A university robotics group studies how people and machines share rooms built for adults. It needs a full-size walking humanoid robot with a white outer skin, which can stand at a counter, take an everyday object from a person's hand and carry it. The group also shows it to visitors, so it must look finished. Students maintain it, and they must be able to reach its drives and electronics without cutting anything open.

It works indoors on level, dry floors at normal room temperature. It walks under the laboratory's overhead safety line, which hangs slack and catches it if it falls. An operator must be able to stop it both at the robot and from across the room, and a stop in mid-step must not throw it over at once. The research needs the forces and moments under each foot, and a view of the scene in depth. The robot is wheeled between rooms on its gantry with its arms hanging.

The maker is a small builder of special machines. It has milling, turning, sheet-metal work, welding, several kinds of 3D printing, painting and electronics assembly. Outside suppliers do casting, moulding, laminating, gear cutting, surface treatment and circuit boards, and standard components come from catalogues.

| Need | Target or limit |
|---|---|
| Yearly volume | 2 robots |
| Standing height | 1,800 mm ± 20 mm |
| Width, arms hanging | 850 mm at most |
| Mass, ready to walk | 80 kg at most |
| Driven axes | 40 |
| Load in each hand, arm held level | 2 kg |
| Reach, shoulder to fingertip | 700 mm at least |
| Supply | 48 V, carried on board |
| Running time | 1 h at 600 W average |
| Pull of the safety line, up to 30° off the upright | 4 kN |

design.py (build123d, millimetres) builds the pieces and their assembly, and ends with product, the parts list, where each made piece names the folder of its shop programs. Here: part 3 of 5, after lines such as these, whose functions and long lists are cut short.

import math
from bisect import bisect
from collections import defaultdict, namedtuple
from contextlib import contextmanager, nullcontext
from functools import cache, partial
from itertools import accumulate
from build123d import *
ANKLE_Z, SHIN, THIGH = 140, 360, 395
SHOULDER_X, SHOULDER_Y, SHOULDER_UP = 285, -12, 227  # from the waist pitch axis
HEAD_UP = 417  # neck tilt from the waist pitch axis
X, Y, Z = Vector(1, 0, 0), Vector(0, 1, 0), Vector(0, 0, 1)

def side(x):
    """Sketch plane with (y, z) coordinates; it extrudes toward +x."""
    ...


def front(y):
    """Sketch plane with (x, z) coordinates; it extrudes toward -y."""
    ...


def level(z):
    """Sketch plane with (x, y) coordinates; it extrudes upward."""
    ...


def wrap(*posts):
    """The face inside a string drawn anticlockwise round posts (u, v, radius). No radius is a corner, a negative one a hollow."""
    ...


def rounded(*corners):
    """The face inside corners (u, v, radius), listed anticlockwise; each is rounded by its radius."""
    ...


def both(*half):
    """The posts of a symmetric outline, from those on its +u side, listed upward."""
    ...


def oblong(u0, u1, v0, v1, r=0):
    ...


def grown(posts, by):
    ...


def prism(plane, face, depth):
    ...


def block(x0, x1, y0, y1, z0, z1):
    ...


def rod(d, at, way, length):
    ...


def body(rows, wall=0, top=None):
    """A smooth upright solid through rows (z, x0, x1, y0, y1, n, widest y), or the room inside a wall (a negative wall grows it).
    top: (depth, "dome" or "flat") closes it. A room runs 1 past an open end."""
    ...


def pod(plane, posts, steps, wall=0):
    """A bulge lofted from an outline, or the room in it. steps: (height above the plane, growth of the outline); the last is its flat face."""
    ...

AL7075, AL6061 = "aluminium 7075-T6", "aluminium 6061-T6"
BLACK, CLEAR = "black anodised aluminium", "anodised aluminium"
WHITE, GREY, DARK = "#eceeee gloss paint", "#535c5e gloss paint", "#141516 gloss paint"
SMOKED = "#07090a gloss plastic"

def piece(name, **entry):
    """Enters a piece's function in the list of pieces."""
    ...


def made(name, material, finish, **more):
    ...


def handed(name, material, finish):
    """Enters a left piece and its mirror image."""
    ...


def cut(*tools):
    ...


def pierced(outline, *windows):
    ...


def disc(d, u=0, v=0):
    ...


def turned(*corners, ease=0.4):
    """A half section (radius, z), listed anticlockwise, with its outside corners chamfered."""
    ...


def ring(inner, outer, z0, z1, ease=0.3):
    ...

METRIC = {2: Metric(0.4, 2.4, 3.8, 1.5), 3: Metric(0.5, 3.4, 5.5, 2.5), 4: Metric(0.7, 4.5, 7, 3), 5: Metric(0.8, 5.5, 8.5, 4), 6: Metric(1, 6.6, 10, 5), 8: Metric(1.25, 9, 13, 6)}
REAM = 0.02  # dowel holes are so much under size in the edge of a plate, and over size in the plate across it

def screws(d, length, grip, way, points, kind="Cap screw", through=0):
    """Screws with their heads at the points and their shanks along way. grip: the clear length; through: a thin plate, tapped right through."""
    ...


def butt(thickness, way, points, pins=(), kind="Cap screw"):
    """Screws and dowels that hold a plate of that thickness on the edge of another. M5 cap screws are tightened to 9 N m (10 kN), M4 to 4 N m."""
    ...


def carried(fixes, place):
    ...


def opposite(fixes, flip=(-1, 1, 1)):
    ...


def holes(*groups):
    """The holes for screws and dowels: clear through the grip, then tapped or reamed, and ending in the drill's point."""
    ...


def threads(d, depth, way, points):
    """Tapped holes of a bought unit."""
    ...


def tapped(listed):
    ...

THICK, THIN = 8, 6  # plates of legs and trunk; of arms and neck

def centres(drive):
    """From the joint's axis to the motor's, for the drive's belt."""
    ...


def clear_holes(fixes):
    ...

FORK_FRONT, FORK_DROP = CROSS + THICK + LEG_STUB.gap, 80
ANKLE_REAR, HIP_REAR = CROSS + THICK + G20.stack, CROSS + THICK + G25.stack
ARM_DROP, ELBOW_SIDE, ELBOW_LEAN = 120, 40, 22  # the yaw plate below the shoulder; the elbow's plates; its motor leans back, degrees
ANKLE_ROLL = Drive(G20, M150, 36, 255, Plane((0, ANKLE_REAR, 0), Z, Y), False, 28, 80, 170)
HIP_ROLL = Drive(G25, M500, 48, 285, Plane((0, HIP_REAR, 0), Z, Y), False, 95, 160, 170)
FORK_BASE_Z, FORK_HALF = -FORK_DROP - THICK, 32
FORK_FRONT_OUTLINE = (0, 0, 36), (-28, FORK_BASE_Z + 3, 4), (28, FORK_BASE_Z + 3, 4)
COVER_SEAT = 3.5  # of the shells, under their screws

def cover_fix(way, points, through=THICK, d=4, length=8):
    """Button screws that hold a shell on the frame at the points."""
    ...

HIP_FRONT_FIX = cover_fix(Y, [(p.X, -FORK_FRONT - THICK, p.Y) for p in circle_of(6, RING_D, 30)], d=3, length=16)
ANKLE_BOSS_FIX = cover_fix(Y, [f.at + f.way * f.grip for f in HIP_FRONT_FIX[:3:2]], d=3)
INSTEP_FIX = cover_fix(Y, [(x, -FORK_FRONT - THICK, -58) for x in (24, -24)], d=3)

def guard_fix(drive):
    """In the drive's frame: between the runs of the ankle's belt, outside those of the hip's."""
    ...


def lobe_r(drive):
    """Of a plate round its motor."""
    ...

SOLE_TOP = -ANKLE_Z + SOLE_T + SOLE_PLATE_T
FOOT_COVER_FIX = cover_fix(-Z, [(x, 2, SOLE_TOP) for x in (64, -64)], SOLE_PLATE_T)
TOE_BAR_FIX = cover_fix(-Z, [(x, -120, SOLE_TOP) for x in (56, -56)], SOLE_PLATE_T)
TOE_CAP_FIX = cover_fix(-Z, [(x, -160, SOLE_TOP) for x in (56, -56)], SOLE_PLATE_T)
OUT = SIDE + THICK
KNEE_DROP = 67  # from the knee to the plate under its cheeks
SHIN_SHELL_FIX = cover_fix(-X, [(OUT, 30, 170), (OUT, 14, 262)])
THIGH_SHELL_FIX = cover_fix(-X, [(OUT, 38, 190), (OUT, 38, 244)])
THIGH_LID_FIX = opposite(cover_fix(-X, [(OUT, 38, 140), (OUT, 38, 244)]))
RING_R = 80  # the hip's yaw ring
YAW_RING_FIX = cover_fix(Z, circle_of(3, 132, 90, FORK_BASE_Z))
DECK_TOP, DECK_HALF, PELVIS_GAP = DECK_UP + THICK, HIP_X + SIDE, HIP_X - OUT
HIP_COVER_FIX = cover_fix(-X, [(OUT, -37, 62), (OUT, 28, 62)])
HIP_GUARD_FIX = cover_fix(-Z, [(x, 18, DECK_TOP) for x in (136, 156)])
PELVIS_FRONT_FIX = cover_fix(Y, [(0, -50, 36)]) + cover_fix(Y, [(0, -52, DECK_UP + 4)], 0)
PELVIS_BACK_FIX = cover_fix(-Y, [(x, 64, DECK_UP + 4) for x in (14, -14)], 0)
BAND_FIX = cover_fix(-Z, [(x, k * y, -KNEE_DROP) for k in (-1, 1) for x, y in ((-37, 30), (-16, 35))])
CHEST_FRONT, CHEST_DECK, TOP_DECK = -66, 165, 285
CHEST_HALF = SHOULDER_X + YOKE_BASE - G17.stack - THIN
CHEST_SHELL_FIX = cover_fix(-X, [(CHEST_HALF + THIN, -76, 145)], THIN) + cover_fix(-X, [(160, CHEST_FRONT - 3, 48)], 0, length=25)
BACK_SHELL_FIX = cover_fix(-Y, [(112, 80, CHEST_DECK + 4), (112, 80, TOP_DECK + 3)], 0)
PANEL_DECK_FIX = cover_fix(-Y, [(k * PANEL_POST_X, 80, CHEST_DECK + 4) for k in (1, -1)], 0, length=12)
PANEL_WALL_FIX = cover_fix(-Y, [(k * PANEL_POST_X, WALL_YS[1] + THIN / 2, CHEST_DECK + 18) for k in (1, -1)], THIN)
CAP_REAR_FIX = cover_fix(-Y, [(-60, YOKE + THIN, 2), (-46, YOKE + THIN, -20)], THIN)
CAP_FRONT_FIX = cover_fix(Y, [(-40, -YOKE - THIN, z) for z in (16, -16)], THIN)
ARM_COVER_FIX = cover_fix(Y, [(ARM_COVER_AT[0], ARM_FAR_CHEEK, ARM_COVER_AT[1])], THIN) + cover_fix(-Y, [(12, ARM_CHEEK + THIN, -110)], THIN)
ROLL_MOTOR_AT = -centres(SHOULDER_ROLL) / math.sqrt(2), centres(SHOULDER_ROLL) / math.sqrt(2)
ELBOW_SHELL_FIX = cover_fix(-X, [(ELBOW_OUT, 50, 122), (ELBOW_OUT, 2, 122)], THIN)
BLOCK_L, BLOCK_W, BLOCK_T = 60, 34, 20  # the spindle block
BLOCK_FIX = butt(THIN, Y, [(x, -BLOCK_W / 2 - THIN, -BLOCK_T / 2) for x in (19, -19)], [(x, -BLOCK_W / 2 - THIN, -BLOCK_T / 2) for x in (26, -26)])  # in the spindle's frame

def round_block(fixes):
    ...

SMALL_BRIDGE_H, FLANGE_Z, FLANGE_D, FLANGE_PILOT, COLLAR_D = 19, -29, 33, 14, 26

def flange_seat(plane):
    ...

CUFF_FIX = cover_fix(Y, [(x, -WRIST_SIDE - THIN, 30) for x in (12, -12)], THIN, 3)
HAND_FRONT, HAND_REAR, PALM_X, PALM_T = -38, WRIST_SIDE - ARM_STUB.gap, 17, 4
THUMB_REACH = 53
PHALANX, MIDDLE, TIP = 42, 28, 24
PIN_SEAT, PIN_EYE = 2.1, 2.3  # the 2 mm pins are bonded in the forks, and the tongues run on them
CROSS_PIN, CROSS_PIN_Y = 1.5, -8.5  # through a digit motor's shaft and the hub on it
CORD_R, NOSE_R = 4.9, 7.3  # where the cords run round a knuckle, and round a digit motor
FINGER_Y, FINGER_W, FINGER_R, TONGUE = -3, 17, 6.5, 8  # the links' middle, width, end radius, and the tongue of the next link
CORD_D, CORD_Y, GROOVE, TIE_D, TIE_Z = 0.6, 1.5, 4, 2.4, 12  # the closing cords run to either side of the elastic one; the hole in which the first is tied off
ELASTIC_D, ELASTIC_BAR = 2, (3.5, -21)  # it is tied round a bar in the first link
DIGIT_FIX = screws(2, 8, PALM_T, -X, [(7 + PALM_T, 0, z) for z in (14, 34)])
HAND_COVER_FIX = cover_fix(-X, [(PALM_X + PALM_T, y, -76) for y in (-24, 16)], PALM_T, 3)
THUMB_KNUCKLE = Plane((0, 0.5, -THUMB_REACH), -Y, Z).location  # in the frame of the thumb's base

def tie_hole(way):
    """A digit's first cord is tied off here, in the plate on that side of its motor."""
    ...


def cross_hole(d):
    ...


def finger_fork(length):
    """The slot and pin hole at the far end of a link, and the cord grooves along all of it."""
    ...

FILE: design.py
def finger_eye():
    """The pin's hole, and the cords' groove round it."""
    groove = (oblong(-8, 8, -10, 8) - wrap((0, 0, CORD_R - 0.5), (0.5 - CORD_R, -12), (CORD_R - 0.5, -12))).face()
    return [rod(PIN_EYE, (0, -20, 0), Y, 40), prism(front(FINGER_Y + GROOVE / 2), groove, GROOVE)]


def cord_window(length):
    """Here a cord crosses from the link's back to its inside, and the next one is tied off."""
    return block(-10, 10, FINGER_Y - GROOVE / 2, FINGER_Y + GROOVE / 2, 9.5 - length, -9.5)


def finger_tongue(length):
    return [prism(front(FINGER_Y + TONGUE / 2), wrap((0, 0, FINGER_R - 1.5), (-FINGER_R + 1.5, -12), (FINGER_R - 1.5, -12)), TONGUE),
            prism(front(FINGER_Y + FINGER_W / 2), wrap((0, -length, FINGER_R), (FINGER_R, -FINGER_R - 1), (-FINGER_R, -FINGER_R - 1)), FINGER_W)]


@made("Finger first link", "PA12", DARK)
def make_finger_first_link():
    with BuildPart() as link:
        extrude(front(-6.5) * wrap((0, 0, FINGER_R), (-FINGER_R, -14), (FINGER_R, -14)), 5)
        extrude(front(FINGER_Y + FINGER_W / 2) * wrap((0, -PHALANX, FINGER_R), (FINGER_R, -8), (-FINGER_R, -8)), FINGER_W)
        cut(rod(4.1, (0, 0, 0), -Y, 12), cross_hole(CROSS_PIN + 0.1), finger_fork(PHALANX), cord_window(PHALANX))
        for k in (1, -1):  # a thumb bends the other way
            extrude(front(FINGER_Y + TONGUE / 2) * disc(3, k * ELASTIC_BAR[0], ELASTIC_BAR[1]), TONGUE)
    return link.part


@made("Finger middle link", "PA12", DARK)
def make_finger_middle_link():
    with BuildPart() as link:
        add(finger_tongue(MIDDLE))
        cut(finger_eye(), finger_fork(MIDDLE), cord_window(MIDDLE))
    return link.part


@made("Finger end link", "PA12", DARK)
def make_finger_end_link():
    with BuildPart() as link:
        add(finger_tongue(TIP))
        cut(block(-10, 10, -20, 20, -TIP - 10, 8 - TIP), finger_eye(), rod(3.2, (-10, FINGER_Y, -11), X, 20))  # the cords are tied off through this hole
    return link.part


def make_fingertip():
    with BuildPart() as tip:
        extrude(front(FINGER_Y + FINGER_W / 2) * wrap((0, FINGER_R - TIP - 3, FINGER_R), (FINGER_R, 8 - TIP), (-FINGER_R, 8 - TIP)), FINGER_W)
        fillet([e for e in tip.edges() if abs(e.center().Y - FINGER_Y) > FINGER_W / 2 - 0.1 and e.center().Z < 7.9 - TIP], 3)
    return tip.part


for name, colour in (("Finger pad", "black"), ("Thumb pad", "#e0602c")):
    piece(name, bought="rubber fingertip 13 x 17", material="rubber NBR", finish=colour + " rubber")(make_fingertip)


@made("Thumb base", AL7075, BLACK)
def make_thumb_base():
    """Swings on one digit motor and carries another."""
    with BuildPart() as link:
        extrude(front(-6.5) * wrap((0, 0, FINGER_R), (-6, 9 - THUMB_REACH), (6, 9 - THUMB_REACH)), PALM_T)
        cut(rod(4 + REAM, (0, 0, 0), -Y, 12), cross_hole(CROSS_PIN + 0.1), clear_holes(carried(DIGIT_FIX, THUMB_KNUCKLE)))
    return link.part


@made("Thumb cord anchor", AL6061, BLACK)
def make_thumb_cord_anchor():
    """On the back of the thumb's motor, in that motor's frame. It takes the closing cord's pull, 25 N in a pinch of 5 N."""
    with BuildPart() as plate:
        extrude(side(-7 - PALM_T) * rounded((-8, TIE_Z - 3, 2), (4, TIE_Z - 3, 2), (4, 38, 3), (-4, 38, 3), (-8, 16, 2)), PALM_T)
        cut(clear_holes(opposite(DIGIT_FIX)), tie_hole(-1))
    return plate.part


# ---------------------------------------------------------------- neck, round the waist's centre, and head, round the tilt axis
NECK_PAN = Plane((0, 0, TOP_DECK - BLOCK_T), X, -Z)
NECK_BASE_Z = NECK_PAN.origin.Z - FLANGE_Z
AT_HEAD = Pos(0, 0, HEAD_UP)
NECK_TILT = Plane((8, 0, 0), Z, -X)
NECK_FIX = butt(THIN, Y, [(x, -BLOCK_W / 2 - THIN, NECK_BASE_Z + 3) for x in (15.5, -15.5)], [(0, -BLOCK_W / 2 - THIN, NECK_BASE_Z + 3)])
HEAD_PLATE_X, HEAD_DECK, HEAD_DECK_REAR = NECK_TILT.origin.X - FLANGE_Z, 62, 70
HEAD_FIX = butt(THIN, -Z, [(HEAD_PLATE_X + 3, y, HEAD_DECK + THIN) for y in (-60, 6)], [(HEAD_PLATE_X + 3, -27, HEAD_DECK + THIN)])
CAMERA_X, CAMERA_Y = 32, -98
CAMERA_FIX = screws(3, 10, THIN, -Z, [(CAMERA_X + x, CAMERA_Y, HEAD_DECK + THIN) for x in (10, -10)])
CAMERA_THREADS = threads(3, 5.5, -Z, [(10, 0, 0), (-10, 0, 0)])
HELMET_FIX = cover_fix(-X, [(70, y, HEAD_DECK + 3) for y in (-28, -12)], 0)
NAPE_FIX = cover_fix(-Y, [(x, HEAD_DECK_REAR, HEAD_DECK + 3) for x in (12, -12)], 0)


@made("Neck base", AL6061, BLACK)
def make_neck_base():
    with BuildPart() as plate:
        extrude(level(NECK_BASE_Z) * oblong(-20, 20, -BLOCK_W / 2, BLOCK_W / 2), THIN)
        cut(flange_seat(NECK_PAN), holes(round_block(NECK_FIX)))
    return plate.part


@made("Neck upright", AL6061, BLACK)
def make_neck_upright():
    with BuildPart() as plate:
        outline = rounded((-20, NECK_BASE_Z - 1, 3), (20, NECK_BASE_Z - 1, 3), (28, HEAD_UP - 40, 20), (28, HEAD_UP + 31, 6), (7, HEAD_UP + 31, 6), (-20, HEAD_UP - 44, 20))
        extrude(front(-BLOCK_W / 2) * outline, THIN)
        cut(holes(NECK_FIX, carried(round_block(BLOCK_FIX), AT_HEAD * NECK_TILT.location)))
    return plate.part


@made("Head plate", AL6061, BLACK)
def make_head_plate():
    with BuildPart() as plate:
        extrude(side(HEAD_PLATE_X) * pierced(wrap((0, 0, 19), (14, HEAD_DECK), (-66, HEAD_DECK), (-60, HEAD_DECK - 14, 6)), disc(22, -18, 34)), THIN)
        cut(flange_seat(NECK_TILT), holes(HEAD_FIX))
    return plate.part


@made("Head deck", AL6061, BLACK)
def make_head_deck():
    with BuildPart() as plate:
        outline = rounded(*both((50, CAMERA_Y - 10, 6), (50, -60, 10), (70, -36, 3), (70, -4, 3), (42, 14, 10), (22, HEAD_DECK_REAR, 5)))
        extrude(level(HEAD_DECK) * pierced(outline, oblong(-38, 20, -80, 0, 8), oblong(-18, 18, 10, 44, 8)), THIN)
        cut(holes(HEAD_FIX, HELMET_FIX, opposite(HELMET_FIX), NAPE_FIX), clear_holes(CAMERA_FIX + opposite(CAMERA_FIX)))
    return plate.part


@piece("Camera", bought="colour camera 29 x 29 x 30 with 6 mm lens, FireWire, 12 V", material="aluminium", finish=BLACK, grams=70, threads=CAMERA_THREADS)
def make_camera():
    with BuildPart() as camera:
        extrude(front(15) * oblong(-14.5, 14.5, -29, 0, 2), 30)
        extrude(front(-15) * disc(24, 0, -14.5), 26)
        cut(rod(18, (0, -41, -14.5), Y, 2), tapped(CAMERA_THREADS))
    return camera.part


# ---------------------------------------------------------------- the skin
WALL = 2.5
SEAM, BOND, FILM = 0.3, 0.15, 0.07  # between the halves of a shell; the glue under a cap, and under a panel
PANEL, FAR = 2.2, 400
# Rows are (z, x0, x1, y0, y1, fullness, widest y)
SHIN_ROWS = ((-62, -76, 76, -72, 72, (5, 4)), (0, -80, 80, -83, 82, (5, 4)), (115, -87, 87, -97, 90, (5, 4.2)), (200, -84, 84, -99, 91, (5, 4.2)),
             (300, -82, 82, -99, 88, (5, 4)), (345, -81, 81, -97, 86, (5, 3.8)), (430, -78, 78, -86, 80, (5, 3.6)))
SHIN_POD = ((2, -22, 21), (42, 117, 24), (-14, 117, 26)), ((72, 18), (87, 11), (100, 5), (107, 0))
SHIN_INNER_POD = ((0, -18, 20), (24, 94, 20), (-14, 94, 20)), ((-72, 22), (-82, 16), (-90, 8), (-94, 0))
SHIN_SIDE = ((-30, -52, 30), (24, -56, 30), (120, -12), (120, 192), (30, 256, 20), (0, 297), (-62, 326), (-120, 357), (-120, 40))
SHIN_WINDOW = both((66, -70), (66, 40, 20), (24, 116, 6))  # window and lower rim clear the foot at every pitch and roll of the ankle
SHIN_LID_X, THIGH_LID_X, KNEE_EAR = -18, -56, 56  # the seams of the leg shells; the thigh's ears round the knee
SHIN_LIE = Rot(0, 45, 0)  # the shin's shells are drawn aslant, as they lie in the printer
KNEE_PAD = both((38, 202, 8), (58, 338, 12), (25, 421, 10))
THIGH_ROWS = ((-60, -80, 80, -70, 76, 4.2), (0, -82, 82, -80, 84, 4.4), (80, -85, 85, -86, 88, 4.5), (200, -86, 86, -88, 88, 4.5),
              (250, -86, 86, -88, 88, 4.4), (270, -85, 85, -86, 86, 3.6), (286, -80, 80, -80, 80, 2.4))
THIGH_POD = ((4, 0, 36), (32, 132, 24), (4, 138, 20)), ((72, 17), (87, 12), (102, 6), (110, 0))
THIGH_INNER_POD = ((0, 2, 28), (12, 62, 18)), ((-72, 24), (-82, 17), (-89, 8), (-92, 0))
THIGH_SIDE = ((0, 0, KNEE_EAR), (69, 30, -7), (120, 122), (120, 300), (-120, 300), (-120, 4))
PELVIS_ROWS = ((-2, -42, 42, -124, 84, 3.2), (62, -70, 70, -134, 100, 2.9), (125, -106, 106, -136, 106, 2.8), (172, -120, 120, -123, 96, 2.8),
               (204, -110, 110, -107, 82, 2.6), (222, -88, 88, -92, 70, 2.3))
COD = both((14, 22, 20), (5, 140, 28)), ((108, 4), (130, 3), (145, -1), (152, -10))
GUARD_ROWS = ((63, 52, 221, -134, 110, (3, 3.8), -10), (208, 53, 221, -134, 110, (3, 3.3), -10))
GUARD_TOP = 132, "dome", 2.4, 176
GUARD_ARCH = (-92, 40), (140, 40), (140, 230), (36, 230), (32, 152, 10), (-92, 104, 30)
HIP_COVER = ((0, 0, 45), (16, 104, 30), (-28, 104, 30)), ((63, 3), (76, 1.5), (88, -5), (95, -14))
HIP_CAP = ((-24, -2, 42), (-8, -2, 42), (-48, 24, 18)), ((58, 1), (74, 2), (87, -2), (93, -12))
HIP_FRONT = ((0, -4, 44), (40, 52, 9), (-40, 52, 9)), ((74, 2), (86, 2), (93, 0), (96, -5))
CHEST_ROWS = ((-44, -153, 153, -170, 75, (2.2, 2.7), -58), (0, -176, 176, -181, 94, (2.1, 2.9), -60), (60, -187, 187, -182, 112, (2.1, 3), -60), (150, -189, 189, -175, 124, (2.5, 3.2), -45),
              (240, -189, 189, -158, 128, (3.4, 3.6), -28), (309, -189, 189, -144, 124, (3.8, 4), -22))
CHEST_TOP = 30, "flat"
BAND_ROWS = ((-70, -136, 136, -150, 54, (2.2, 2.7), -56), (-56, -142, 142, -158, 57, (2.2, 2.7), -56), (-41, -145, 145, -163, 60, (2.2, 2.7), -56))
SHIELD = both((0, -42, 84), (104, 64, 110), (134, 132, 40), (166, 172, 50), (166, 330))
BREAST, BREAST_H = ((-220, -50), (-140, -50), (-102, 0, 60), (-86, 50, 60), (-86, 330), (-220, 330)), 2  # the raised front, in which the shield lies
NECKLINE = both((0, 258, 70), (90, 316))
NECK_HOLE = oblong(-80, 80, -138, 40, 70)  # the chin dips into it
CAP_OUTLINE = (0, 0, 75), (-77, 62, 14), (-75, -56, 16)
CAP_FRONT, CAP_REAR = ((SEAM / 2, 0), (80, 0), (90, -2), (96, -8)), ((-SEAM / 2, 0), (-66, 0), (-73, -2), (-77, -6))
CAP_BELT = ((0, 0, 27), (*ROLL_MOTOR_AT, 18)), ((-70, 4), (-80, 3), (-86, 1), (-89, -1))
CAP_SLOT, CAP_DISC_R = 57, 63
ARM_COVER_ROWS = ((-147, -57, 57, -55, 55, 3), (-90, -56, 56, -54, 54, 3.2), (-40, -54, 54, -54, 54, 4), (50, -54, 54, -54, 54, 6))
ELBOW_ROWS = ((-26, -54, 54, -28, 68, 4, 25), (50, -60, 60, -42, 80, 4.5, 25), (100, -61, 61, -40, 82, 4.5, 25), (151, -57, 57, -31, 80, 4, 25))
ELBOW_BROW = ((-35, 42, 9), (-28, 110, 9), (-39, 92, 9)), ((-33, -7), (-29, -2), (-20, 0), (20, 0), (29, -2), (33, -7))  # over the window
ELBOW_EAR = ((0, 0, 40), (10, 44, 28), (-25, 86, 13)), ((38, 2), (50, 3), (60, 0), (64, -8))
ELBOW_POD = ((0, 0, 23), (31, 76, 19)), ((52, 9), (62, 5), (68, 2), (71, -2))
ELBOW_WINDOW = 38, 50  # half its width; its top
CUFF_ROWS = ((-40, -38, 38, -58.5, 58.5, 7), (20, -41, 41, -59, 59, 7), (117, -50, 50, -61, 61, 7))
CUFF_BOSS_R, CUFF_FACE, CUFF_DIMPLE_Z = 32, -60.5, -18  # the low round boss over the wrist
HELMET_ROWS = ((-94, -58, 58, -143, 40, 2.4, -40), (-50, -80, 80, -164, 62, 2.4, -38), (0, -94, 94, -176, 78, 2.4, -35), (186, -100, 100, -181, 86, 2.3, -30))
HELMET_TOP = 136, "dome", 1.9
HELMET_RIM = (-200, -103), (0, -45), (150, -45), (150, 250), (-200, 250)
JAW = (130, 146), (4, -5, 80), (-100, -100), (130, -100)  # the seam round the nape, which runs on behind the fins
NAPE_STEP, NOSE_H = 1.5, 4  # the nape lies so far under the helmet's surface; the ridge round the crest's window stands so far over it
NOSE_OUTLINE = both((9, -162, 8), (17, -118, 4))
VISOR = both((27, -82, 8), (29, -20, 3), (74, 27, 3), (76, 62, 3))
VISOR_OPENING, VISOR_STEP = (both((23 - k, k - 78, 4 - k), (25 - k, -18), (70 - k, 29), (72 - k, 58 - k)) for k in (0, 0.8))
BROW = (-200, 67), (-140, 69), (-76, 84), (-76, 88), (-140, 91), (-156, 97), (-200, 97)
BROW_PEAKS = both((120, 60), (120, 90), (56, 90, 20), (31, 97, 4), (0, 88, 40))  # its upper edge dips between two peaks
CREST = both((17, -117, 3), (26, -80, 30), (26, 64, 12))
FIN_PLANE = Plane((96, -30, 0), x_dir=Y.rotate(Axis.Z, -2), z_dir=X.rotate(Axis.Z, -2))
FIN = (22, 30, 14), (146, 110, 5), (60, 186, 5), (-18, 134, 8), (-22, 70, 14)
FAIRING = (4, 0), (0, 7), (-8, 17), (-20, 31), (-32, 47), (-44, 66)  # the fin's front flows into the dome: height over its plane, and run forward
EAR = (8, 44, 12), (22, 80, 15), (-4, 88, 8)


def bosses(*groups):
    return [rod(13 if f.d > 3 else 10, f.at + f.way * f.grip, -f.way, 150) for group in groups for f in group]


def wells(*groups):
    return [t for group in groups for f in group for t in (rod(2 * f.d + 0.6, f.at, -f.way, 150), rod(METRIC[f.d].clear + 0.2, f.at - f.way, f.way, f.grip + 1.5))]


def room(solids, *fixes):
    """The hollow of a shell, less the bosses for its screws."""
    hollow = solids[0].fuse(*solids[1:]) if solids[1:] else solids[0]
    return (hollow.cut(*bosses(*fixes)) if fixes else hollow).solids()


def keep(region):
    add(region, mode=Mode.INTERSECT)


def across(outline):
    return prism(side(-FAR), outline, 2 * FAR)


def from_front(outline, behind=0):
    return prism(front(behind), outline, FAR)


def half(whole, x=(-FAR, FAR), y=(-FAR, FAR), lie=Pos()):
    with BuildPart() as shell:
        add(lie * whole())
        keep(lie * block(*x, *y, -FAR, 2 * FAR))
    return shell.part


def panel(rows, top, region, thickness=PANEL, lift=FILM):
    """A panel that is bonded on a shell."""
    with BuildPart() as trim:
        add(body(rows, -lift - thickness, top))
        keep(region)
        cut(body(rows, -lift, top))
    return trim.part


def pod_cover(plane, shape, fixes, wall=WALL):
    with BuildPart() as cover:
        add(pod(plane, *shape))
        cut(room([pod(plane, *shape, wall)], fixes))
        cut(wells(fixes))
    return cover.part


# feet
FOOT_COVER = ((68, -84, 14), (68, 88, 14), (-68, 88, 14), (-68, -84, 14)), ((0.3, 1), (18, 1), (31, -1), (38, -10))
FOOT_TRAVEL = 6  # all that the sensor carries stands so far above the cover, which is screwed to the sole plate
KNOB_PLANE = Plane((*FOOT_COVER[0][0][:2], SOLE_TOP + 25), z_dir=(1, -1, 1.1), x_dir=(1, 1, 0))


@made("Foot cover", "PA12", WHITE)
def make_foot_cover():
    opening = rounded(*both((FORK_HALF + 4, -FORK_FRONT - 17, 4), (51, 0, 60), (FORK_HALF + 6, ANKLE_REAR + 20)))
    with BuildPart() as cover:
        add(pod_cover(level(SOLE_TOP), FOOT_COVER, FOOT_COVER_FIX))
        cut(prism(level(FORK_BASE_Z - 1 - FOOT_TRAVEL), opening, 20))
    return cover.part


@made("Foot knob", "PA12", GREY)
def make_foot_knob():
    """The round cap on the outer front corner of each foot."""
    with BuildPart() as knob:
        revolve(turned((0, 8), (11, 8), (11, 19), (9, 21), (5, 21), (4, 20), (0, 20), ease=0), Axis.Z)
        cut(KNOB_PLANE.to_local_coords(pod(level(SOLE_TOP), *FOOT_COVER, -BOND)))
    return knob.part


@made("Toe bar", "PA12", GREY)
def make_toe_bar():
    with BuildPart() as bar:
        extrude(side(-80) * wrap((-100, SOLE_TOP), (-109, SOLE_TOP + 22, 8), (-124, SOLE_TOP + 12, 14), (-140, SOLE_TOP)), 160)
        for k in (1, -1):
            add(rod(22, (k * 80, -119, SOLE_TOP + 13), k * X, 3))
        cut(block(-46, 46, -134, -104, SOLE_TOP, SOLE_TOP + 16), wells(TOE_BAR_FIX))
    return bar.part


@made("Toe cap", "PA12", DARK)
def make_toe_cap():
    with BuildPart() as cap:
        extrude(side(-76) * rounded((-141, SOLE_TOP), (-141, SOLE_TOP + 16, 3), (-170, SOLE_TOP + 14, 5), (-182, SOLE_TOP + 4, 3), (-182, SOLE_TOP)), 152)
        cut(block(-46, 46, -172, -145, SOLE_TOP, SOLE_TOP + 8), block(-44, 44, -164, -150, SOLE_TOP + 12, 0), wells(TOE_CAP_FIX))
    return cap.part


@made("Instep cover", "PA12", WHITE)
def make_instep_cover():
    with BuildPart() as cover:
        add(pod_cover(front(0), (both((42, -70, 7), (32, -14, 7)), ((78, 1), (84, 1), (88, 0), (91, -3))), INSTEP_FIX))
        cut(from_front(wrap((0, 0, 39), (39, 40), (-39, 40))), prism(front(0), wrap(*grown(FORK_FRONT_OUTLINE, 0.5)), FORK_FRONT + THICK))
    return cover.part


@made("Ankle boss", "PA12", GREY)
def make_ankle_boss():
    return pod_cover(front(0), (((0, 0, 32), (24, 18, 10), (-24, 18, 10)), ((FORK_FRONT + THICK + 0.3, 2), (87, 2), (91, 0), (93, -4))), ANKLE_BOSS_FIX)


def make_belt_guard(drive):
    """Over the belt of an ankle's or a hip's roll drive."""
    r = lobe_r(drive) - 0.5  # its wall runs between the heads of the bolt circle
    with BuildPart() as guard:
        add(pod_cover(level(THICK), (((0, 0, r), (centres(drive), 0, r)), ((0.3, 0), (14, 0), (20, -1), (23.5, -3))), guard_fix(drive), 2))
    return guard.part


made("Ankle belt guard", "PA12", WHITE)(partial(make_belt_guard, ANKLE_ROLL))
made("Hip belt guard", "PA12", WHITE)(partial(make_belt_guard, HIP_ROLL))

# legs
@cache
def shin_skin():
    fixes, pods = SHIN_SHELL_FIX + opposite(SHIN_SHELL_FIX), (SHIN_POD, SHIN_INNER_POD)
    with BuildPart() as shell:
        add([body(SHIN_ROWS), *(pod(side(0), *p) for p in pods)])
        cut(room([body(SHIN_ROWS, WALL), *(pod(side(0), *p, WALL) for p in pods)], fixes))
        keep(across(rounded(*SHIN_SIDE)))
        cut(across(disc(2 * KNEE_EAR + 8, 0, SHIN)), from_front(rounded(*SHIN_WINDOW)), from_front(oblong(-60, 60, -99, 156, 14), FAR + 20), wells(fixes))
    return shell.part


handed("shin shell", "PA12", WHITE)(partial(half, shin_skin, x=(SHIN_LID_X + SEAM, FAR), lie=SHIN_LIE))
handed("shin lid", "PA12", WHITE)(partial(half, shin_skin, x=(-FAR, SHIN_LID_X), lie=SHIN_LIE))


@made("Knee pad", "PA12", GREY)
def make_knee_pad():
    return panel(SHIN_ROWS, None, from_front(rounded(*KNEE_PAD), -50), 2.5)


@cache
def thigh_skin():
    fixes, pods = THIGH_SHELL_FIX + THIGH_LID_FIX, (THIGH_POD, THIGH_INNER_POD)
    with BuildPart() as shell:
        add([body(THIGH_ROWS), *(pod(side(0), *p) for p in pods)])
        cut(room([body(THIGH_ROWS, WALL), *(pod(side(0), *p, WALL) for p in pods)], fixes))
        keep(across(wrap(*THIGH_SIDE)))
        cut(from_front(rounded(*both((58, -40), (24, 56, 10))), -50), from_front(oblong(-74, 74, -60, 72, 12), FAR + 30), wells(fixes))
        cut([from_front(oblong(-36, 36, z - 2.5, z + 2.5, 2.4), FAR + 60) for z in range(150, 240, 14)])  # vents for the motors and boards
    return shell.part


handed("thigh shell", "PA12", WHITE)(partial(half, thigh_skin, x=(THIGH_LID_X + SEAM, FAR)))
handed("thigh lid", "PA12", WHITE)(partial(half, thigh_skin, x=(-FAR, THIGH_LID_X)))


@made("Hip yaw ring", "PA12", DARK)
def make_hip_yaw_ring():
    r, top = RING_R + 2, FORK_BASE_Z
    with BuildPart() as skirt:
        revolve(turned((59, top - COVER_SEAT), (r - 3, top - COVER_SEAT), (r - 3, top - 19), (r, top - 19), (r, top - 1), (r - 1, top), (59, top)), Axis.Z)
        cut(wells(YAW_RING_FIX), block(-36, 36, -90, -FORK_FRONT + 0.5, top - 1.5, top))
    return skirt.part


# hips and pelvis
@made("Hip front cover", "PA12", WHITE)
def make_hip_front_cover():
    with BuildPart() as cover:
        add(pod_cover(front(0), HIP_FRONT, HIP_FRONT_FIX))
        cut(block(-38, 38, -82, 0, -60, -20))
    return cover.part


@handed("hip side cover", "PA12", GREY)
def make_hip_side_cover():
    with BuildPart() as cover:
        add(pod_cover(side(0), HIP_COVER, HIP_COVER_FIX))
        cut(block(0, 92, -47, 38, 110, 200), block(0, 100, -70, 70, 126, 200), block(0, OUT + 0.5, -70, 70, 116, 200))
    return cover.part


@handed("hip side cap", "PA12", WHITE)
def make_hip_side_cap():
    with BuildPart() as cap:
        add(pod(side(0), *HIP_CAP))
        cut(pod(side(0), *HIP_CAP, WALL))
        cut(pod(side(0), *HIP_COVER, -BOND), block(0, 63.5, -44, 99, -99, 99), block(0, 100, -14, 99, -99, 99))
    return cap.part


@cache
def pelvis_skin():
    with BuildPart() as shell:
        add(body(PELVIS_ROWS))
        cut(room([body(PELVIS_ROWS, WALL)], PELVIS_FRONT_FIX, PELVIS_BACK_FIX))
        cut(block(-FAR, FAR, -62, 58, -50, DECK_TOP + 4).cut(*bosses(PELVIS_FRONT_FIX)), wells(PELVIS_FRONT_FIX, PELVIS_BACK_FIX))
        for k in (1, -1):
            cut(rod(232, (k * 46, 0, 0), k * X, FAR), block(min(k * 44, k * FAR), max(k * 44, k * FAR), 0, FAR, -50, 168))
            swept = wrap(*((k * x, z) for x, z in ((30, -9), (60, -9), (60, 70), (37, 70), (37, 34), (30, 14))[::k]))  # by the hip's yaw ring and front cover
            cut(prism(front(-60), swept, 53))
    return shell.part


made("Pelvis front", "PA12", GREY)(partial(half, pelvis_skin, y=(-FAR, 4)))
made("Pelvis back", "PA12", GREY)(partial(half, pelvis_skin, y=(4 + SEAM, FAR)))


@made("Pelvis centre", "PA12", DARK)
def make_pelvis_centre():
    with BuildPart() as cover:
        add(pod(front(0), *COD))
        cut(pod(front(0), *COD, WALL))
        cut(body(PELVIS_ROWS, -BOND), block(-99, 99, -120, 0, -50, 300), wells(PELVIS_FRONT_FIX[:1]))
    return cover.part


@handed("hip guard", "PA12", WHITE)
def make_hip_guard():
    with BuildPart() as guard:
        add(body(GUARD_ROWS, 0, GUARD_TOP))
        cut(room([body(GUARD_ROWS, WALL, GUARD_TOP)], HIP_GUARD_FIX))
        cut(across(rounded(*GUARD_ARCH)), wells(HIP_GUARD_FIX))
        cut(body(PELVIS_ROWS, -0.8))
    return guard.part


# chest
PORT_Z, PORT_D = -33, 12  # the small round port in front
# Stop button, key switch and charge socket sit in a panel on the frame, so that the back shell comes off over them and pulls on no lead
STOP_Z, STOP_D, STOP_Y, STOP_DEPTH = CHEST_DECK + 11, 22, 130, 43
KEY_X, SOCKET_D, SWITCH_FACE = 44, 13, 6  # key switch and charge socket, to either side; the panel's thickness under their nuts
SWITCH_PANEL = [(i * 66, STOP_Z + j * 10, 12) for i, j in ((1, -1), (1, 1), (-1, 1), (-1, -1))]
FLAG_FOOT, FLAG_WAY, FLAG_ROD = Vector(-165, -70, 284), Vector(-0.28, 0, 1).normalized(), 310


@cache
def chest_skin():
    fixes = CHEST_SHELL_FIX + BACK_SHELL_FIX + opposite(CHEST_SHELL_FIX + BACK_SHELL_FIX)
    with BuildPart() as shell:
        breast = body(CHEST_ROWS, -BREAST_H, CHEST_TOP) & across(rounded(*BREAST)).cut(from_front(offset(rounded(*SHIELD), SEAM, mode=Mode.PRIVATE).face()), block(-FAR, FAR, -FAR, FAR, -99, CHEST_ROWS[0][0]))
        add([body(CHEST_ROWS, 0, CHEST_TOP), *breast.solids()])
        add([rod(38, (k * 102, -167, -4), (k * 0.27, -0.95, -0.16), 8) for k in (1, -1)])
        inside = body(CHEST_ROWS, WALL, CHEST_TOP).cut(rod(12, FLAG_FOOT - FLAG_WAY * 2, FLAG_WAY, 60))
        cut(room([inside], fixes))
        cut(prism(level(270), NECK_HOLE, 60), rod(86, (-FAR, SHOULDER_Y, SHOULDER_UP), X, 2 * FAR), wells(fixes), rod(PORT_D, (0, -100, PORT_Z), -Y, 100),
            from_front(wrap(*grown(SWITCH_PANEL, 1)), FAR + 100), rod(5.2, FLAG_FOOT, FLAG_WAY, 60))
        cut([prism(level(TOP_DECK + 3), oblong(x - 24, x + 24, SHOULDER_Y - 20, SHOULDER_Y + 20, 6), 40) for x in (CHEST_HALF + 3, -CHEST_HALF - 3)])  # round the tether's ears
        cut([from_front(oblong(x - 32, x + 32, z - 2.5, z + 2.5, 2.4), FAR + 60) for x in (68, -68) for z in (96, 110, 124, 138, 214, 228, 242, 256)])  # vents
    return shell.part


made("Chest shell", "PA12", WHITE)(partial(half, chest_skin, y=(-FAR, SHOULDER_Y - SEAM / 2)))
made("Back shell", "PA12", WHITE)(partial(half, chest_skin, y=(SHOULDER_Y + SEAM / 2, FAR)))


@made("Switch panel", "PA12", DARK)
def make_switch_panel():
    fixes = PANEL_DECK_FIX + PANEL_WALL_FIX
    with BuildPart() as tray:
        extrude(front(STOP_Y) * wrap(*SWITCH_PANEL), 14)
        fillet(tray.faces().sort_by(Axis.Y)[-1].edges(), 2)
        extrude(front(STOP_Y - SWITCH_FACE) * wrap(*grown(SWITCH_PANEL, -WALL)), 14, mode=Mode.SUBTRACT)
        for f in fixes:
            foot = f.at + f.way * f.grip
            extrude(front(foot.Y) * oblong(foot.X - 7, foot.X + 7, foot.Z - 7.5, foot.Z + 7.5, 2), foot.Y - STOP_Y + SWITCH_FACE)
        cut(wells(fixes), [rod(d, (x, STOP_Y, STOP_Z), -Y, SWITCH_FACE) for x, d in ((0, STOP_D + 0.4), (KEY_X, STOP_D + 0.4), (-KEY_X, SOCKET_D + 0.2))])
    return tray.part


@cache
def band_skin():
    """The band under the chest stays with the waist, so that the chest can bow over it. Its floor is open to the air"""
    floor = -KNEE_DROP, COVER_SEAT - KNEE_DROP
    middle = rounded((-60, -50, 4), (-43, -50, 2), (-43, -25.5, 2), (-7, -25.5, 2), (-7, -50, 2), (50, -50, 6), (50, 46, 6), (-7, 46, 2), (-7, 25.5, 2), (-43, 25.5, 2), (-43, 46, 2), (-60, 46, 4))
    airs = [oblong(x - 24, x + 24, -104, -28, 12) for x in (88, -92)] + [oblong(14, 54, -126, -64, 12)]
    with BuildPart() as band:
        add(body(BAND_ROWS))
        cut(body(BAND_ROWS, WALL).cut(block(-FAR, FAR, -FAR, FAR, *floor)).solids())
        cut([prism(level(floor[0] - 1), window, 6) for window in (middle, *airs)], block(-62, 50, -52, 50, -99, floor[0]), wells(BAND_FIX))
    return band.part


made("Waist band front", "PA12", WHITE)(partial(half, band_skin, y=(-FAR, SHOULDER_Y - SEAM / 2)))
made("Waist band back", "PA12", WHITE)(partial(half, band_skin, y=(SHOULDER_Y + SEAM / 2, FAR)))


@made("Chest shield", "PA12", GREY)
def make_chest_shield():
    region = from_front(rounded(*SHIELD), -24).cut(from_front(rounded(*NECKLINE)), rod(9, FLAG_FOOT, FLAG_WAY, 60))
    with BuildPart() as shield:
        add(panel(CHEST_ROWS, CHEST_TOP, region, 2.5))
        cut((body(CHEST_ROWS, -0.6, CHEST_TOP) & block(-FAR, FAR, -FAR, 0, 270, FAR)).solids())  # stands free over the shell's rounded edge
    return shield.part


# shoulders and arms
def shoulder_cap(steps, fixes, pods=()):
    with BuildPart() as cap:
        add([pod(front(0), CAP_OUTLINE, steps), *(pod(front(0), *p) for p in pods)])
        cut(room([pod(front(0), CAP_OUTLINE, steps, WALL), *(pod(front(0), *p, WALL) for p in pods)], fixes))
        slot = prism(front(CAP_SLOT), wrap((-74, -99), (99, -99), (99, 99), (-8, 99), (-8, 0), (-74, 0)), 2 * CAP_SLOT)
        cut(slot, rod(86, (-120, 0, 0), X, 40), wells(fixes))
    return cap.part


handed("shoulder front cap", "PA12", WHITE)(partial(shoulder_cap, CAP_FRONT, CAP_FRONT_FIX))
handed("shoulder rear cap", "PA12", WHITE)(partial(shoulder_cap, CAP_REAR, CAP_REAR_FIX, (CAP_BELT,)))


@made("Shoulder disc", "PA12", WHITE)
def make_shoulder_disc():
    r = CAP_DISC_R
    with BuildPart() as cover:
        revolve(turned((0, 0), (r, 0), (r, 2), (r - 3, 5), (r - 8, 5), (r - 12, 3), (20, 3.5), (14, 5), (4, 5.5), (3, 4.5), (0, 4.5), ease=0), Axis.Z)  # a rim, a low hub and a dimple
    return cover.part


@handed("upper arm cover", "PA12", WHITE)
def make_upper_arm_cover():
    barrel = (-60, -150), (70, -150), (14, -62, 46), (0, 0, 45.5)
    with BuildPart() as cover:
        add(body(ARM_COVER_ROWS))
        keep(from_front(wrap(*barrel), 99))
        inside = body(ARM_COVER_ROWS, WALL) & from_front(wrap((-60, -160), (67, -160), *grown(barrel[2:], -WALL)), 99)
        cut(room(inside.solids(), ARM_COVER_FIX))
        cut(block(-99, -16, -99, 99, -200, 99), from_front(wrap((0, 0, 42), (-60, 0, 42)), 99), wells(ARM_COVER_FIX))
    return cover.part


@cache
def elbow_skin():
    fixes, (half_width, top) = ELBOW_SHELL_FIX + opposite(ELBOW_SHELL_FIX), ELBOW_WINDOW
    pods = ELBOW_EAR, (ELBOW_EAR[0], [(-h, g) for h, g in ELBOW_EAR[1]]), ELBOW_POD
    with BuildPart() as shell:
        add([body(ELBOW_ROWS), *(pod(side(0), *p) for p in pods), pod(side(0), *ELBOW_BROW)])
        cut(room([body(ELBOW_ROWS, WALL), *(pod(side(0), *p, WALL) for p in pods)], fixes))
        cut(from_front(oblong(-half_width - 0.5, half_width + 0.5, -99, top, 8), 48), wells(fixes))
    return shell.part


handed("elbow shell", "PA12", WHITE)(partial(half, elbow_skin, x=(-34 + SEAM, FAR)))
handed("elbow lid", "PA12", WHITE)(partial(half, elbow_skin, x=(-FAR, -34)))


@made("Cuff half", "PA12", WHITE)
def make_cuff_half():
    with BuildPart() as cuff:
        extrude(front(CUFF_FACE + 7) * disc(2 * CUFF_BOSS_R), 7)
        fillet(cuff.faces().sort_by(Axis.Y)[0].edges(), 1.2)
        add(body(CUFF_ROWS))
        cut(rod(4, (0, CUFF_FACE, CUFF_DIMPLE_Z), Y, 1))
        cut(room([body(CUFF_ROWS, WALL)], CUFF_FIX))
        keep(from_front(wrap((0, 0, 36), (60, 34), (60, 130), (-60, 130), (-60, 34)), -SEAM / 2))
        cut(across(rounded(*both((49, -50), (49, 12, 8), (30, 32, 20)))), wells(CUFF_FIX))
    return cuff.part


@made("Hand cover", "PA12", DARK)
def make_hand_cover():
    corners = (30, -108, 8), (30, -28, 8), (-38, -28, 8), (-38, -108, 8)
    return pod_cover(side(PALM_X + PALM_T), (corners, ((0.3, 0), (5, 0), (8, -1), (10, -4))), HAND_COVER_FIX, 1.6)


# head
@made("Helmet", "PA12", WHITE)
def make_helmet():
    """Face, dome and fins. It lifts off forward with all that is bonded on it, and lays the cameras and the neck bare."""
    fixes = HELMET_FIX + opposite(HELMET_FIX)
    root = Solid.make_loft([FIN_PLANE.offset(h) * wrap((20, 60, 16), (66, 106, 14), (20, 148 - run / 3, 12), (-16 - run, 132 - run / 2, 9), (-21 - run, 70, 14)).outer_wire() for h, run in FAIRING])
    fin = pod(FIN_PLANE, FIN, ((-9, -2), (-4, 0), (2, 0), (5, -2))).fuse(root)
    ear = prism(FIN_PLANE.offset(3), wrap(*grown(EAR, 0.3)), 9)
    with BuildPart() as helmet:
        add([body(HELMET_ROWS, 0, HELMET_TOP), body(HELMET_ROWS, -NOSE_H, HELMET_TOP) & prism(level(104), rounded(*NOSE_OUTLINE), 99)])
        keep(across(wrap(*HELMET_RIM)))
        cut(across(rounded(*JAW)))
        add([fin, fin.mirror(Plane.YZ)])
        cut(room([body(HELMET_ROWS, WALL, HELMET_TOP)], fixes))
        cut(from_front(rounded(*VISOR_OPENING), -90), wells(fixes), ear, ear.mirror(Plane.YZ))
    return helmet.part


@made("Helmet nape", "PA12", WHITE)
def make_helmet_nape():
    with BuildPart() as nape:
        add(body(HELMET_ROWS, NAPE_STEP, HELMET_TOP))
        cut(room([body(HELMET_ROWS, NAPE_STEP + WALL, HELMET_TOP)], NAPE_FIX))
        keep(across(wrap(*HELMET_RIM)))
        keep(Pos(0, SEAM, -SEAM) * across(rounded(*JAW)))
        cut(wells(NAPE_FIX))
    return nape.part


@made("Visor", "resin", SMOKED)
def make_visor():
    """Its thicker middle locates it in the helmet's opening."""
    with BuildPart() as visor:
        add(body(HELMET_ROWS, -FILM - 2.5, HELMET_TOP))
        keep(from_front(rounded(*VISOR), -90))
        cut(body(HELMET_ROWS, -FILM, HELMET_TOP).cut(from_front(rounded(*VISOR_STEP), -80)).solids(), body(HELMET_ROWS, 1.5, HELMET_TOP))
    return visor.part


@made("Brow band", "PA12", GREY)
def make_brow_band():
    return panel(HELMET_ROWS, HELMET_TOP, across(wrap(*BROW)) & from_front(rounded(*BROW_PEAKS)))


@made("Crest", "PA12", GREY)
def make_crest():
    return panel(HELMET_ROWS, HELMET_TOP, prism(level(110), rounded(*CREST), 99))


@made("Crest window", "resin", SMOKED)
def make_crest_window():
    return panel(HELMET_ROWS, HELMET_TOP, prism(level(110), oblong(-8, 8, -152, -123, 7.5), 99), 2, FILM + NOSE_H)


@made("Ear inset", "PA12", DARK)
def make_ear_inset():
    with BuildPart() as inset:
        extrude(FIN_PLANE.offset(3) * wrap(*EAR), 2.5)
    return inset.part


# fittings in the shells
@piece("Charge socket", bought="DC socket for outside power, 13 mm, 60 V 10 A", material="PA6", finish="black plastic", grams=9)
def make_charge_socket():
    with BuildPart() as socket:
        revolve(turned((0, -18), (SOCKET_D / 2, -18), (SOCKET_D / 2, 0), (8.5, 0), (8.5, 2), (4, 2), (4, -8), (0, -8)), Axis.Z)
    return socket.part


@piece("Stop button", bought="emergency stop button, 22 mm, mushroom head, two break contacts", material="PA6", finish="red plastic", grams=45,
       threads=[{"male": True, "d": STOP_D, "pitch": 1, "from": [0, 0, 0], "to": [0, 0, -14]}])
def make_stop_button():
    r = STOP_D / 2
    with BuildPart() as button:
        revolve(turned((0, -STOP_DEPTH), (r - 1, -STOP_DEPTH), (r - 1, -14), (r, -14), (r, 0), (15, 0), (15, 8), (9, 8), (9, 13), (20, 13), (20, 19), (12, 24), (0, 25)), Axis.Z)
    return button.part


@piece("Key switch", bought="key switch, 22 mm, 60 V 6 A", material="PA6", finish="black plastic", grams=50,
       threads=[{"male": True, "d": STOP_D, "pitch": 1, "from": [0, 0, 0], "to": [0, 0, -14]}])
def make_key_switch():
    r = STOP_D / 2
    with BuildPart() as switch:
        revolve(turned((0, -26), (r - 2, -26), (r - 2, -14), (r, -14), (r, 0), (14, 0), (14, 5), (9, 5), (9, 7), (0, 7)), Axis.Z)
        cut(block(-1, 1, -4, 4, -3, 7))
    return switch.part


@piece("Ring nut", bought="ring nut M22 x 1", material="PA6", finish="black plastic", grams=3, threads=[{"male": False, "d": STOP_D, "pitch": 1, "from": [0, 0, 0], "to": [0, 0, 5]}])
def make_ring_nut():
    with BuildPart() as nut:
        revolve(ring(STOP_D, 30, 0, 5), Axis.Z)
    return nut.part


@piece("Flag rod", bought="hand flag rod 5 x 310", material="ABS", finish="white plastic")
def make_flag_rod():
    with BuildPart() as pole:
        revolve(ring(0, 5, 0, FLAG_ROD, 1), Axis.Z)
    return pole.part


@piece("Flag", bought="small cloth flag", material="fabric", finish="#e8dcdc cloth", grams=4)
def make_flag():
    """Hangs from its rod, where the right arm brushes it when fully raised."""
    with BuildPart() as flag:
        extrude(front(0.4) * rounded((-2.5, 284), (-40, 250, 30), (-92, 168, 10), (-62, 78, 6), (-20, 92, 6), (-2.5, 150)), 0.8)
    return flag.part


# On the flat outer faces of the thigh's and the elbow's shells. The lines of text run along y, so that they read rightly on both sides
KNEE_LABEL = Plane((THIGH_POD[1][-1][0], 12, 60), Z, X)
ELBOW_LABEL = Plane((ELBOW_POD[1][-1][0], 15.5, 38), Y.rotate(Axis.X, -ELBOW_LEAN), X)


@piece("Warning label", bought="self-adhesive engraved label 56 x 24 x 0.8, black on yellow: KEEP HANDS OFF THE JOINTS WHILE THE DRIVES ARE LIVE", material="ABS", finish="yellow plastic")
def make_warning_label():
    with BuildPart() as label:
        extrude(oblong(-12, 12, -28, 28, 2), 0.8)
    return label.part


# ---------------------------------------------------------------- cables, from plug to plug by the corners of their ways
# A kind is a diameter and a finish. The corners lie in the frames of the bodies named; joints are passed through their sleeves and bushes.
# A cable passes its bores before it gets its keyed plugs; a limb is unplugged at its boards. Each power core is soldered into one cup of an XT60 (bus) or MR30 (motor),
# and the fine cores, of 0.2 mm2 at most, are crimped for JST PH plugs beside them.
# Each cable is tied to the plates on both sides of a joint and twists along its axis. At hip roll and ankle roll it hangs between its ties in a loop through the cross,
# which is 25 or more longer than the joint's range asks. At forearm roll, wrist and neck it hangs in a free loop too.
BUS, JUMPER, ARM_BUS = ((d, "grey rubber") for d in (6, 5, 4))  # two cores of 2.5 mm2, the same without a jacket, two of 1 mm2; each with CAN and the logic supply
BIG_MOTOR, MOTOR, SMALL_MOTOR = ((d, "black rubber") for d in (5.5, 4.5, 4))  # three cores of 1.5, 0.75 or 0.5 mm2 in FEP, and six fine ones between them
POWER, SIGNAL, LINES = (6, "red rubber"), (3, "white rubber"), (5, "white rubber")
POWER_PAIR, PAIR, THIN_PAIR = ((d, "red rubber", "black rubber") for d in (12, 4, 1.6))
SIDE_WAYS = [  # on both sides
    (BIG_MOTOR, ("thigh", (10, -52.6, -183), (10, -72, -183), (66, -70, -183), (82, -25, -188), (10, -6, -178), (3, 2, -145)),
     ("hip fork", (1, 4, -83), (-21, 3, -55), (-28, -12, -27), (-34, -30, 5), (0, -32, 68.3), (0, 25, 68.3))),  # hip roll motor
    (MOTOR, ("thigh", (10, -52.6, -243), (10, -76, -243), (-20, -74, -246), (-75, -53, -259), (-73, -19, -257), (-31, 52.2, -218), (-20, 52.2, -218))),  # hip yaw motor
    (BIG_MOTOR, ("thigh", (10, -52.6, -303), (10, -92, -303), (-18, -67, -335), (-33, -36, -345), (-39, -13, -307), (-37, 0, -281.5), (-18, 0, -281.5))),  # knee motor
    (BUS, ("thigh", (-33, -58.6, -313.2), (-33, -100, -313.2), (-50, -47, -377), (-72, -34, -386), (-95, -2, -393)),
     ("shin", (-38, 1, -2), (-32, -34, -22), (-24, -78, -69), (-33, -79, -101.8), (-33, -58.6, -101.8))),  # bus, thigh to shin
    (MOTOR, ("shin", (10, -52.6, -112), (10, -80, -112), (7, -86, -182), (-13, -57, -220), (-29, -40, -227), (-34, -17, -227), (-14, -17, -227))),  # ankle pitch motor
    (MOTOR, ("shin", (10, -52.6, -172), (10, -78, -172), (-9, -72, -202), (-59, -21, -294), (-72, -6, -323), (-80, 4, -354)), ("ankle cross", (-40, 0, -6), (-25, -3, -9)),
     ("foot", (-13, -12, 0), (-7, -15, 16), (-17, 27, 82.3), (-17, 36, 82.3))),  # ankle roll motor
    (SIGNAL, ("shin", (-33, -58.6, -182.2), (-33, -78, -182.2), (-68, -50, -291), (-74, -41, -311), (-73, -5, -354), (-65, -3, -358)), ("ankle cross", (-40, -3, 2), (-2, -6, 4)),
     ("foot", (1, 0, -14), (-9, 3, -57), (0, 0, -84), (0, 0, -86))),  # foot sensor
    (ARM_BUS, ("chest", (130.2, -74.6, 262), (130.2, -96, 262), (154, -89, 256), (162, -68, 256), (128, 7, 255), (133, -10, 225)),
     ("shoulder yoke", (-59, 2, -2), (-46, -71, 0), (-3, -77, -1)), ("upper arm", (0, -21, 4), (2, -6, -63), (0, -1, -107)),
     ("elbow fork", (-1, -1, -168), (-19, -14, -208), (-32, -23, -231), (-60, -28, -302)), ("forearm", (-3, 2, -2), (-10.2, -52, -67), (-10.2, -15.6, -67))),  # bus, chest to forearm
    (SMALL_MOTOR, ("chest", (120, -68.6, 219), (120, -98, 219), (143, -85, 209), (158, -53, 201), (142, -38, 211), (118, -15, 225)),
     ("shoulder yoke", (-64, -2, -2), (-53, -39, -32), (-45, -60, -35), (-26, -76, -18), (2, -77, -2)),
     ("upper arm", (0, -39, -2), (-32, -20, -25), (-44.6, -17, -40), (-44.6, -17, -47))),  # arm yaw motor
    (MOTOR, ("chest", (60, -68.6, 219), (60, -98, 219), (107, -82, 223), (167, -56, 237), (144, -39, 248), (113, -14, 230)),
     ("shoulder yoke", (-68, 0, 2), (-49, -65, 31), (-48.1, -6, 31.1), (-48.1, -4, 31.1))),  # shoulder roll motor
    (MOTOR, ("chest", (120, 89.6, 219), (120, 110, 219), (145, 98, 247), (162, 71, 275), (103, 49, 275), (45, 40, 273), (62, 45.4, 244), (71, 45.4, 244))),  # shoulder pitch motor
    (SMALL_MOTOR, ("forearm", (0, -9.6, -110), (0, -37, -110), (-2, 2, -10), (-9, 2, 2)),
     ("elbow fork", (-51, -25, -298), (-55, -20, -273), (-9, 5.8, -240.7), (-2, 5.8, -240.7))),  # elbow motor
    (ARM_BUS, ("forearm", (10.2, -15.6, -67), (10.2, -37, -67), (50, -28, -90), (33, 97, -50), (10.2, 90, -67), (10.2, 65.6, -67))),  # bus, forearm front to rear
    (SMALL_MOTOR, ("forearm", (0, 59.6, -110), (0, 92, -110), (25, 73, -96), (42, 25, -80), (15.5, 25, -80))),  # forearm roll motor
    (ARM_BUS, ("forearm", (-10.2, 65.6, -67), (-10.2, 98, -67), (-46, 84, -62), (-50, 66, -104)),
     ("cuff", (-40, 20, 108), (-41, -19, 97), (69, -20, 98), (31, -33, 74.2), (20.6, -33, 74.2))),  # bus, forearm to wrist
    (SIGNAL, ("cuff", (20.6, -33, 53.8), (40, -33, 53.8), (30, -37, 33), (-9, -41, 30), (-37, -30, 74), (-17, -30, 74))),  # hand driver
    (SMALL_MOTOR, ("cuff", (14.6, 10, 64), (35, 10, 64), (37, -8, 13)), ("hand", (39, -6, -3), (79, 56, -131), (26, 14, 22), (11, 14, 11))),  # wrist motor
    (THIN_PAIR, ("cuff", (-10, -9, 45), (-10, -9, 40)), ("hand", (-42, -9, -4), (-22, -19, -42), (10, -31, -78), (10, -31, -82))),  # index finger motor
    (THIN_PAIR, ("cuff", (-10, -3, 45), (-10, -3, 40)), ("hand", (-42, -3, -4), (-3, -10, -63), (10, -11, -78), (10, -11, -82))),  # middle finger motor
    (THIN_PAIR, ("cuff", (-10, 3, 45), (-10, 3, 40)), ("hand", (-42, 3, -4), (-20, 6, -36), (10, 9, -78), (10, 9, -82))),  # ring finger motor
    (THIN_PAIR, ("cuff", (-10, 9, 45), (-10, 9, 40)), ("hand", (-42, 9, -4), (-8, 22, -52), (10, 29, -78), (10, 29, -82))),  # little finger motor
    (THIN_PAIR, ("cuff", (-10, -15, 45), (-10, -15, 40)), ("hand", (-42, -15, -4), (-27, -14, -26), (-1, -12, -62), (3, -12, -62))),  # thumb swing motor
    (THIN_PAIR, ("cuff", (-10, -21, 45), (-10, -21, 27)), ("hand", (-11, -46, 16), (-26, -46, -29)), ("thumb base", (28, -2, -22), (8, 0.5, -23), (6, 0.5, -23))),  # thumb motor
    (ARM_BUS, ("chest", (20, 73, 146), (20, 83, 146), (76, 100, 158), (86, 103, 175), (107, 109, 217), (130.2, 109, 262), (130.2, 95.6, 262))),  # bus, fuse block to shoulder pitch board
    (ARM_BUS, ("chest", (109.8, 95.6, 262), (109.8, 128, 262), (100, 95, 293), (99, 32, 297), (88, -54, 300), (59, -93, 274), (49.8, -81, 262), (49.8, -74.6, 262))),  # bus, rear wall to front wall
    (THIN_PAIR, ("chest", (113, 6, 178), (113, 8, 178), (113, 25, 180), (113, 35, 166), (113, 40, 148), (113, 32, 148))),  # fan
    (THIN_PAIR, ("pelvis", (182.5, 0, 51), (190, 0, 51), (184, 3, 94), (178, 4, 100), (131, 7, 131), (88, 5, 148.1), (88, -6.8, 148.1))),  # hip pitch home switch
    (THIN_PAIR, ("hip fork", (0, 110.5, 51), (0, 113, 51), (5, 149, 51), (13, 87, 60), (21, 52, 70), (27, 25, 81), (18, 17, 87.8), (14, 17, 87.8))),  # hip roll home switch
    (THIN_PAIR, ("thigh", (0, 42, -129.5), (0, 42, -135), (19, 28, -135), (22, 52.2, -234), (14, 52.2, -234))),  # hip yaw home switch
    (THIN_PAIR, ("thigh", (67.5, 0, -344), (77, 0, -344), (69, 7, -330), (18, 19, -293), (-22, 27, -264), (-26, 17, -262), (-26, 14, -262))),  # knee home switch
    (THIN_PAIR, ("shin", (67.5, 0, -309), (76, 0, -309), (72, -2, -299), (29, -6, -269), (-22, 0, -246), (-22, 0, -241))),  # ankle pitch home switch
    (THIN_PAIR, ("foot", (0, 106.5, 42), (0, 117, 42), (10, 109, 57), (11, 94, 58), (19, 68, 66), (20, 60, 69), (22, 28, 82.3), (14, 28, 82.3))),  # ankle roll home switch
    (THIN_PAIR, ("chest", (164.5, 25, 227), (162, 25, 227), (122, 23, 216), (87, 34, 206), (63, 45.4, 206), (63, 45.4, 213))),  # shoulder pitch home switch
    (THIN_PAIR, ("shoulder yoke", (-26.2, 67.5, 26.2), (-26.2, 75, 26.2), (-10, 67, 52), (-12, 46, 53), (-29, -12, 48.1), (-34.1, -12, 48.1))),  # shoulder roll home switch
    (THIN_PAIR, ("upper arm", (-32, 0, -117.5), (-32, 0, -115), (-22, 0, -106), (-22, 0, -53), (-25, 0, -39), (-30.6, 0, -39))),  # arm yaw home switch
    (THIN_PAIR, ("elbow fork", (48.5, -13, -270.3), (55, -13, -270.3), (47, 28, -242), (17, 34, -230), (-10, 25, -223.7), (-10, 19.8, -223.7))),  # elbow home switch
]
LEFT_WAYS = [  # on the left side and in the middle
    (BUS, ("pelvis", (-33, -67.6, 90.2), (-33, -100, 90.2), (6, -80, 51), (25, -33, 1), (46, 4, 0)), ("hip cross", (-3, -2, 7), (6, -35, -13)),
     ("hip fork", (-18, -53, -42), (-24, -29, -60), (-3, -1, -75)),
     ("thigh", (-3, -1, -160), (-53, 14, -181), (-48, -32, -145), (-48, -61, -133), (-33, -123, -172.8), (-33, -58.6, -172.8))),  # bus, pelvis board to left thigh
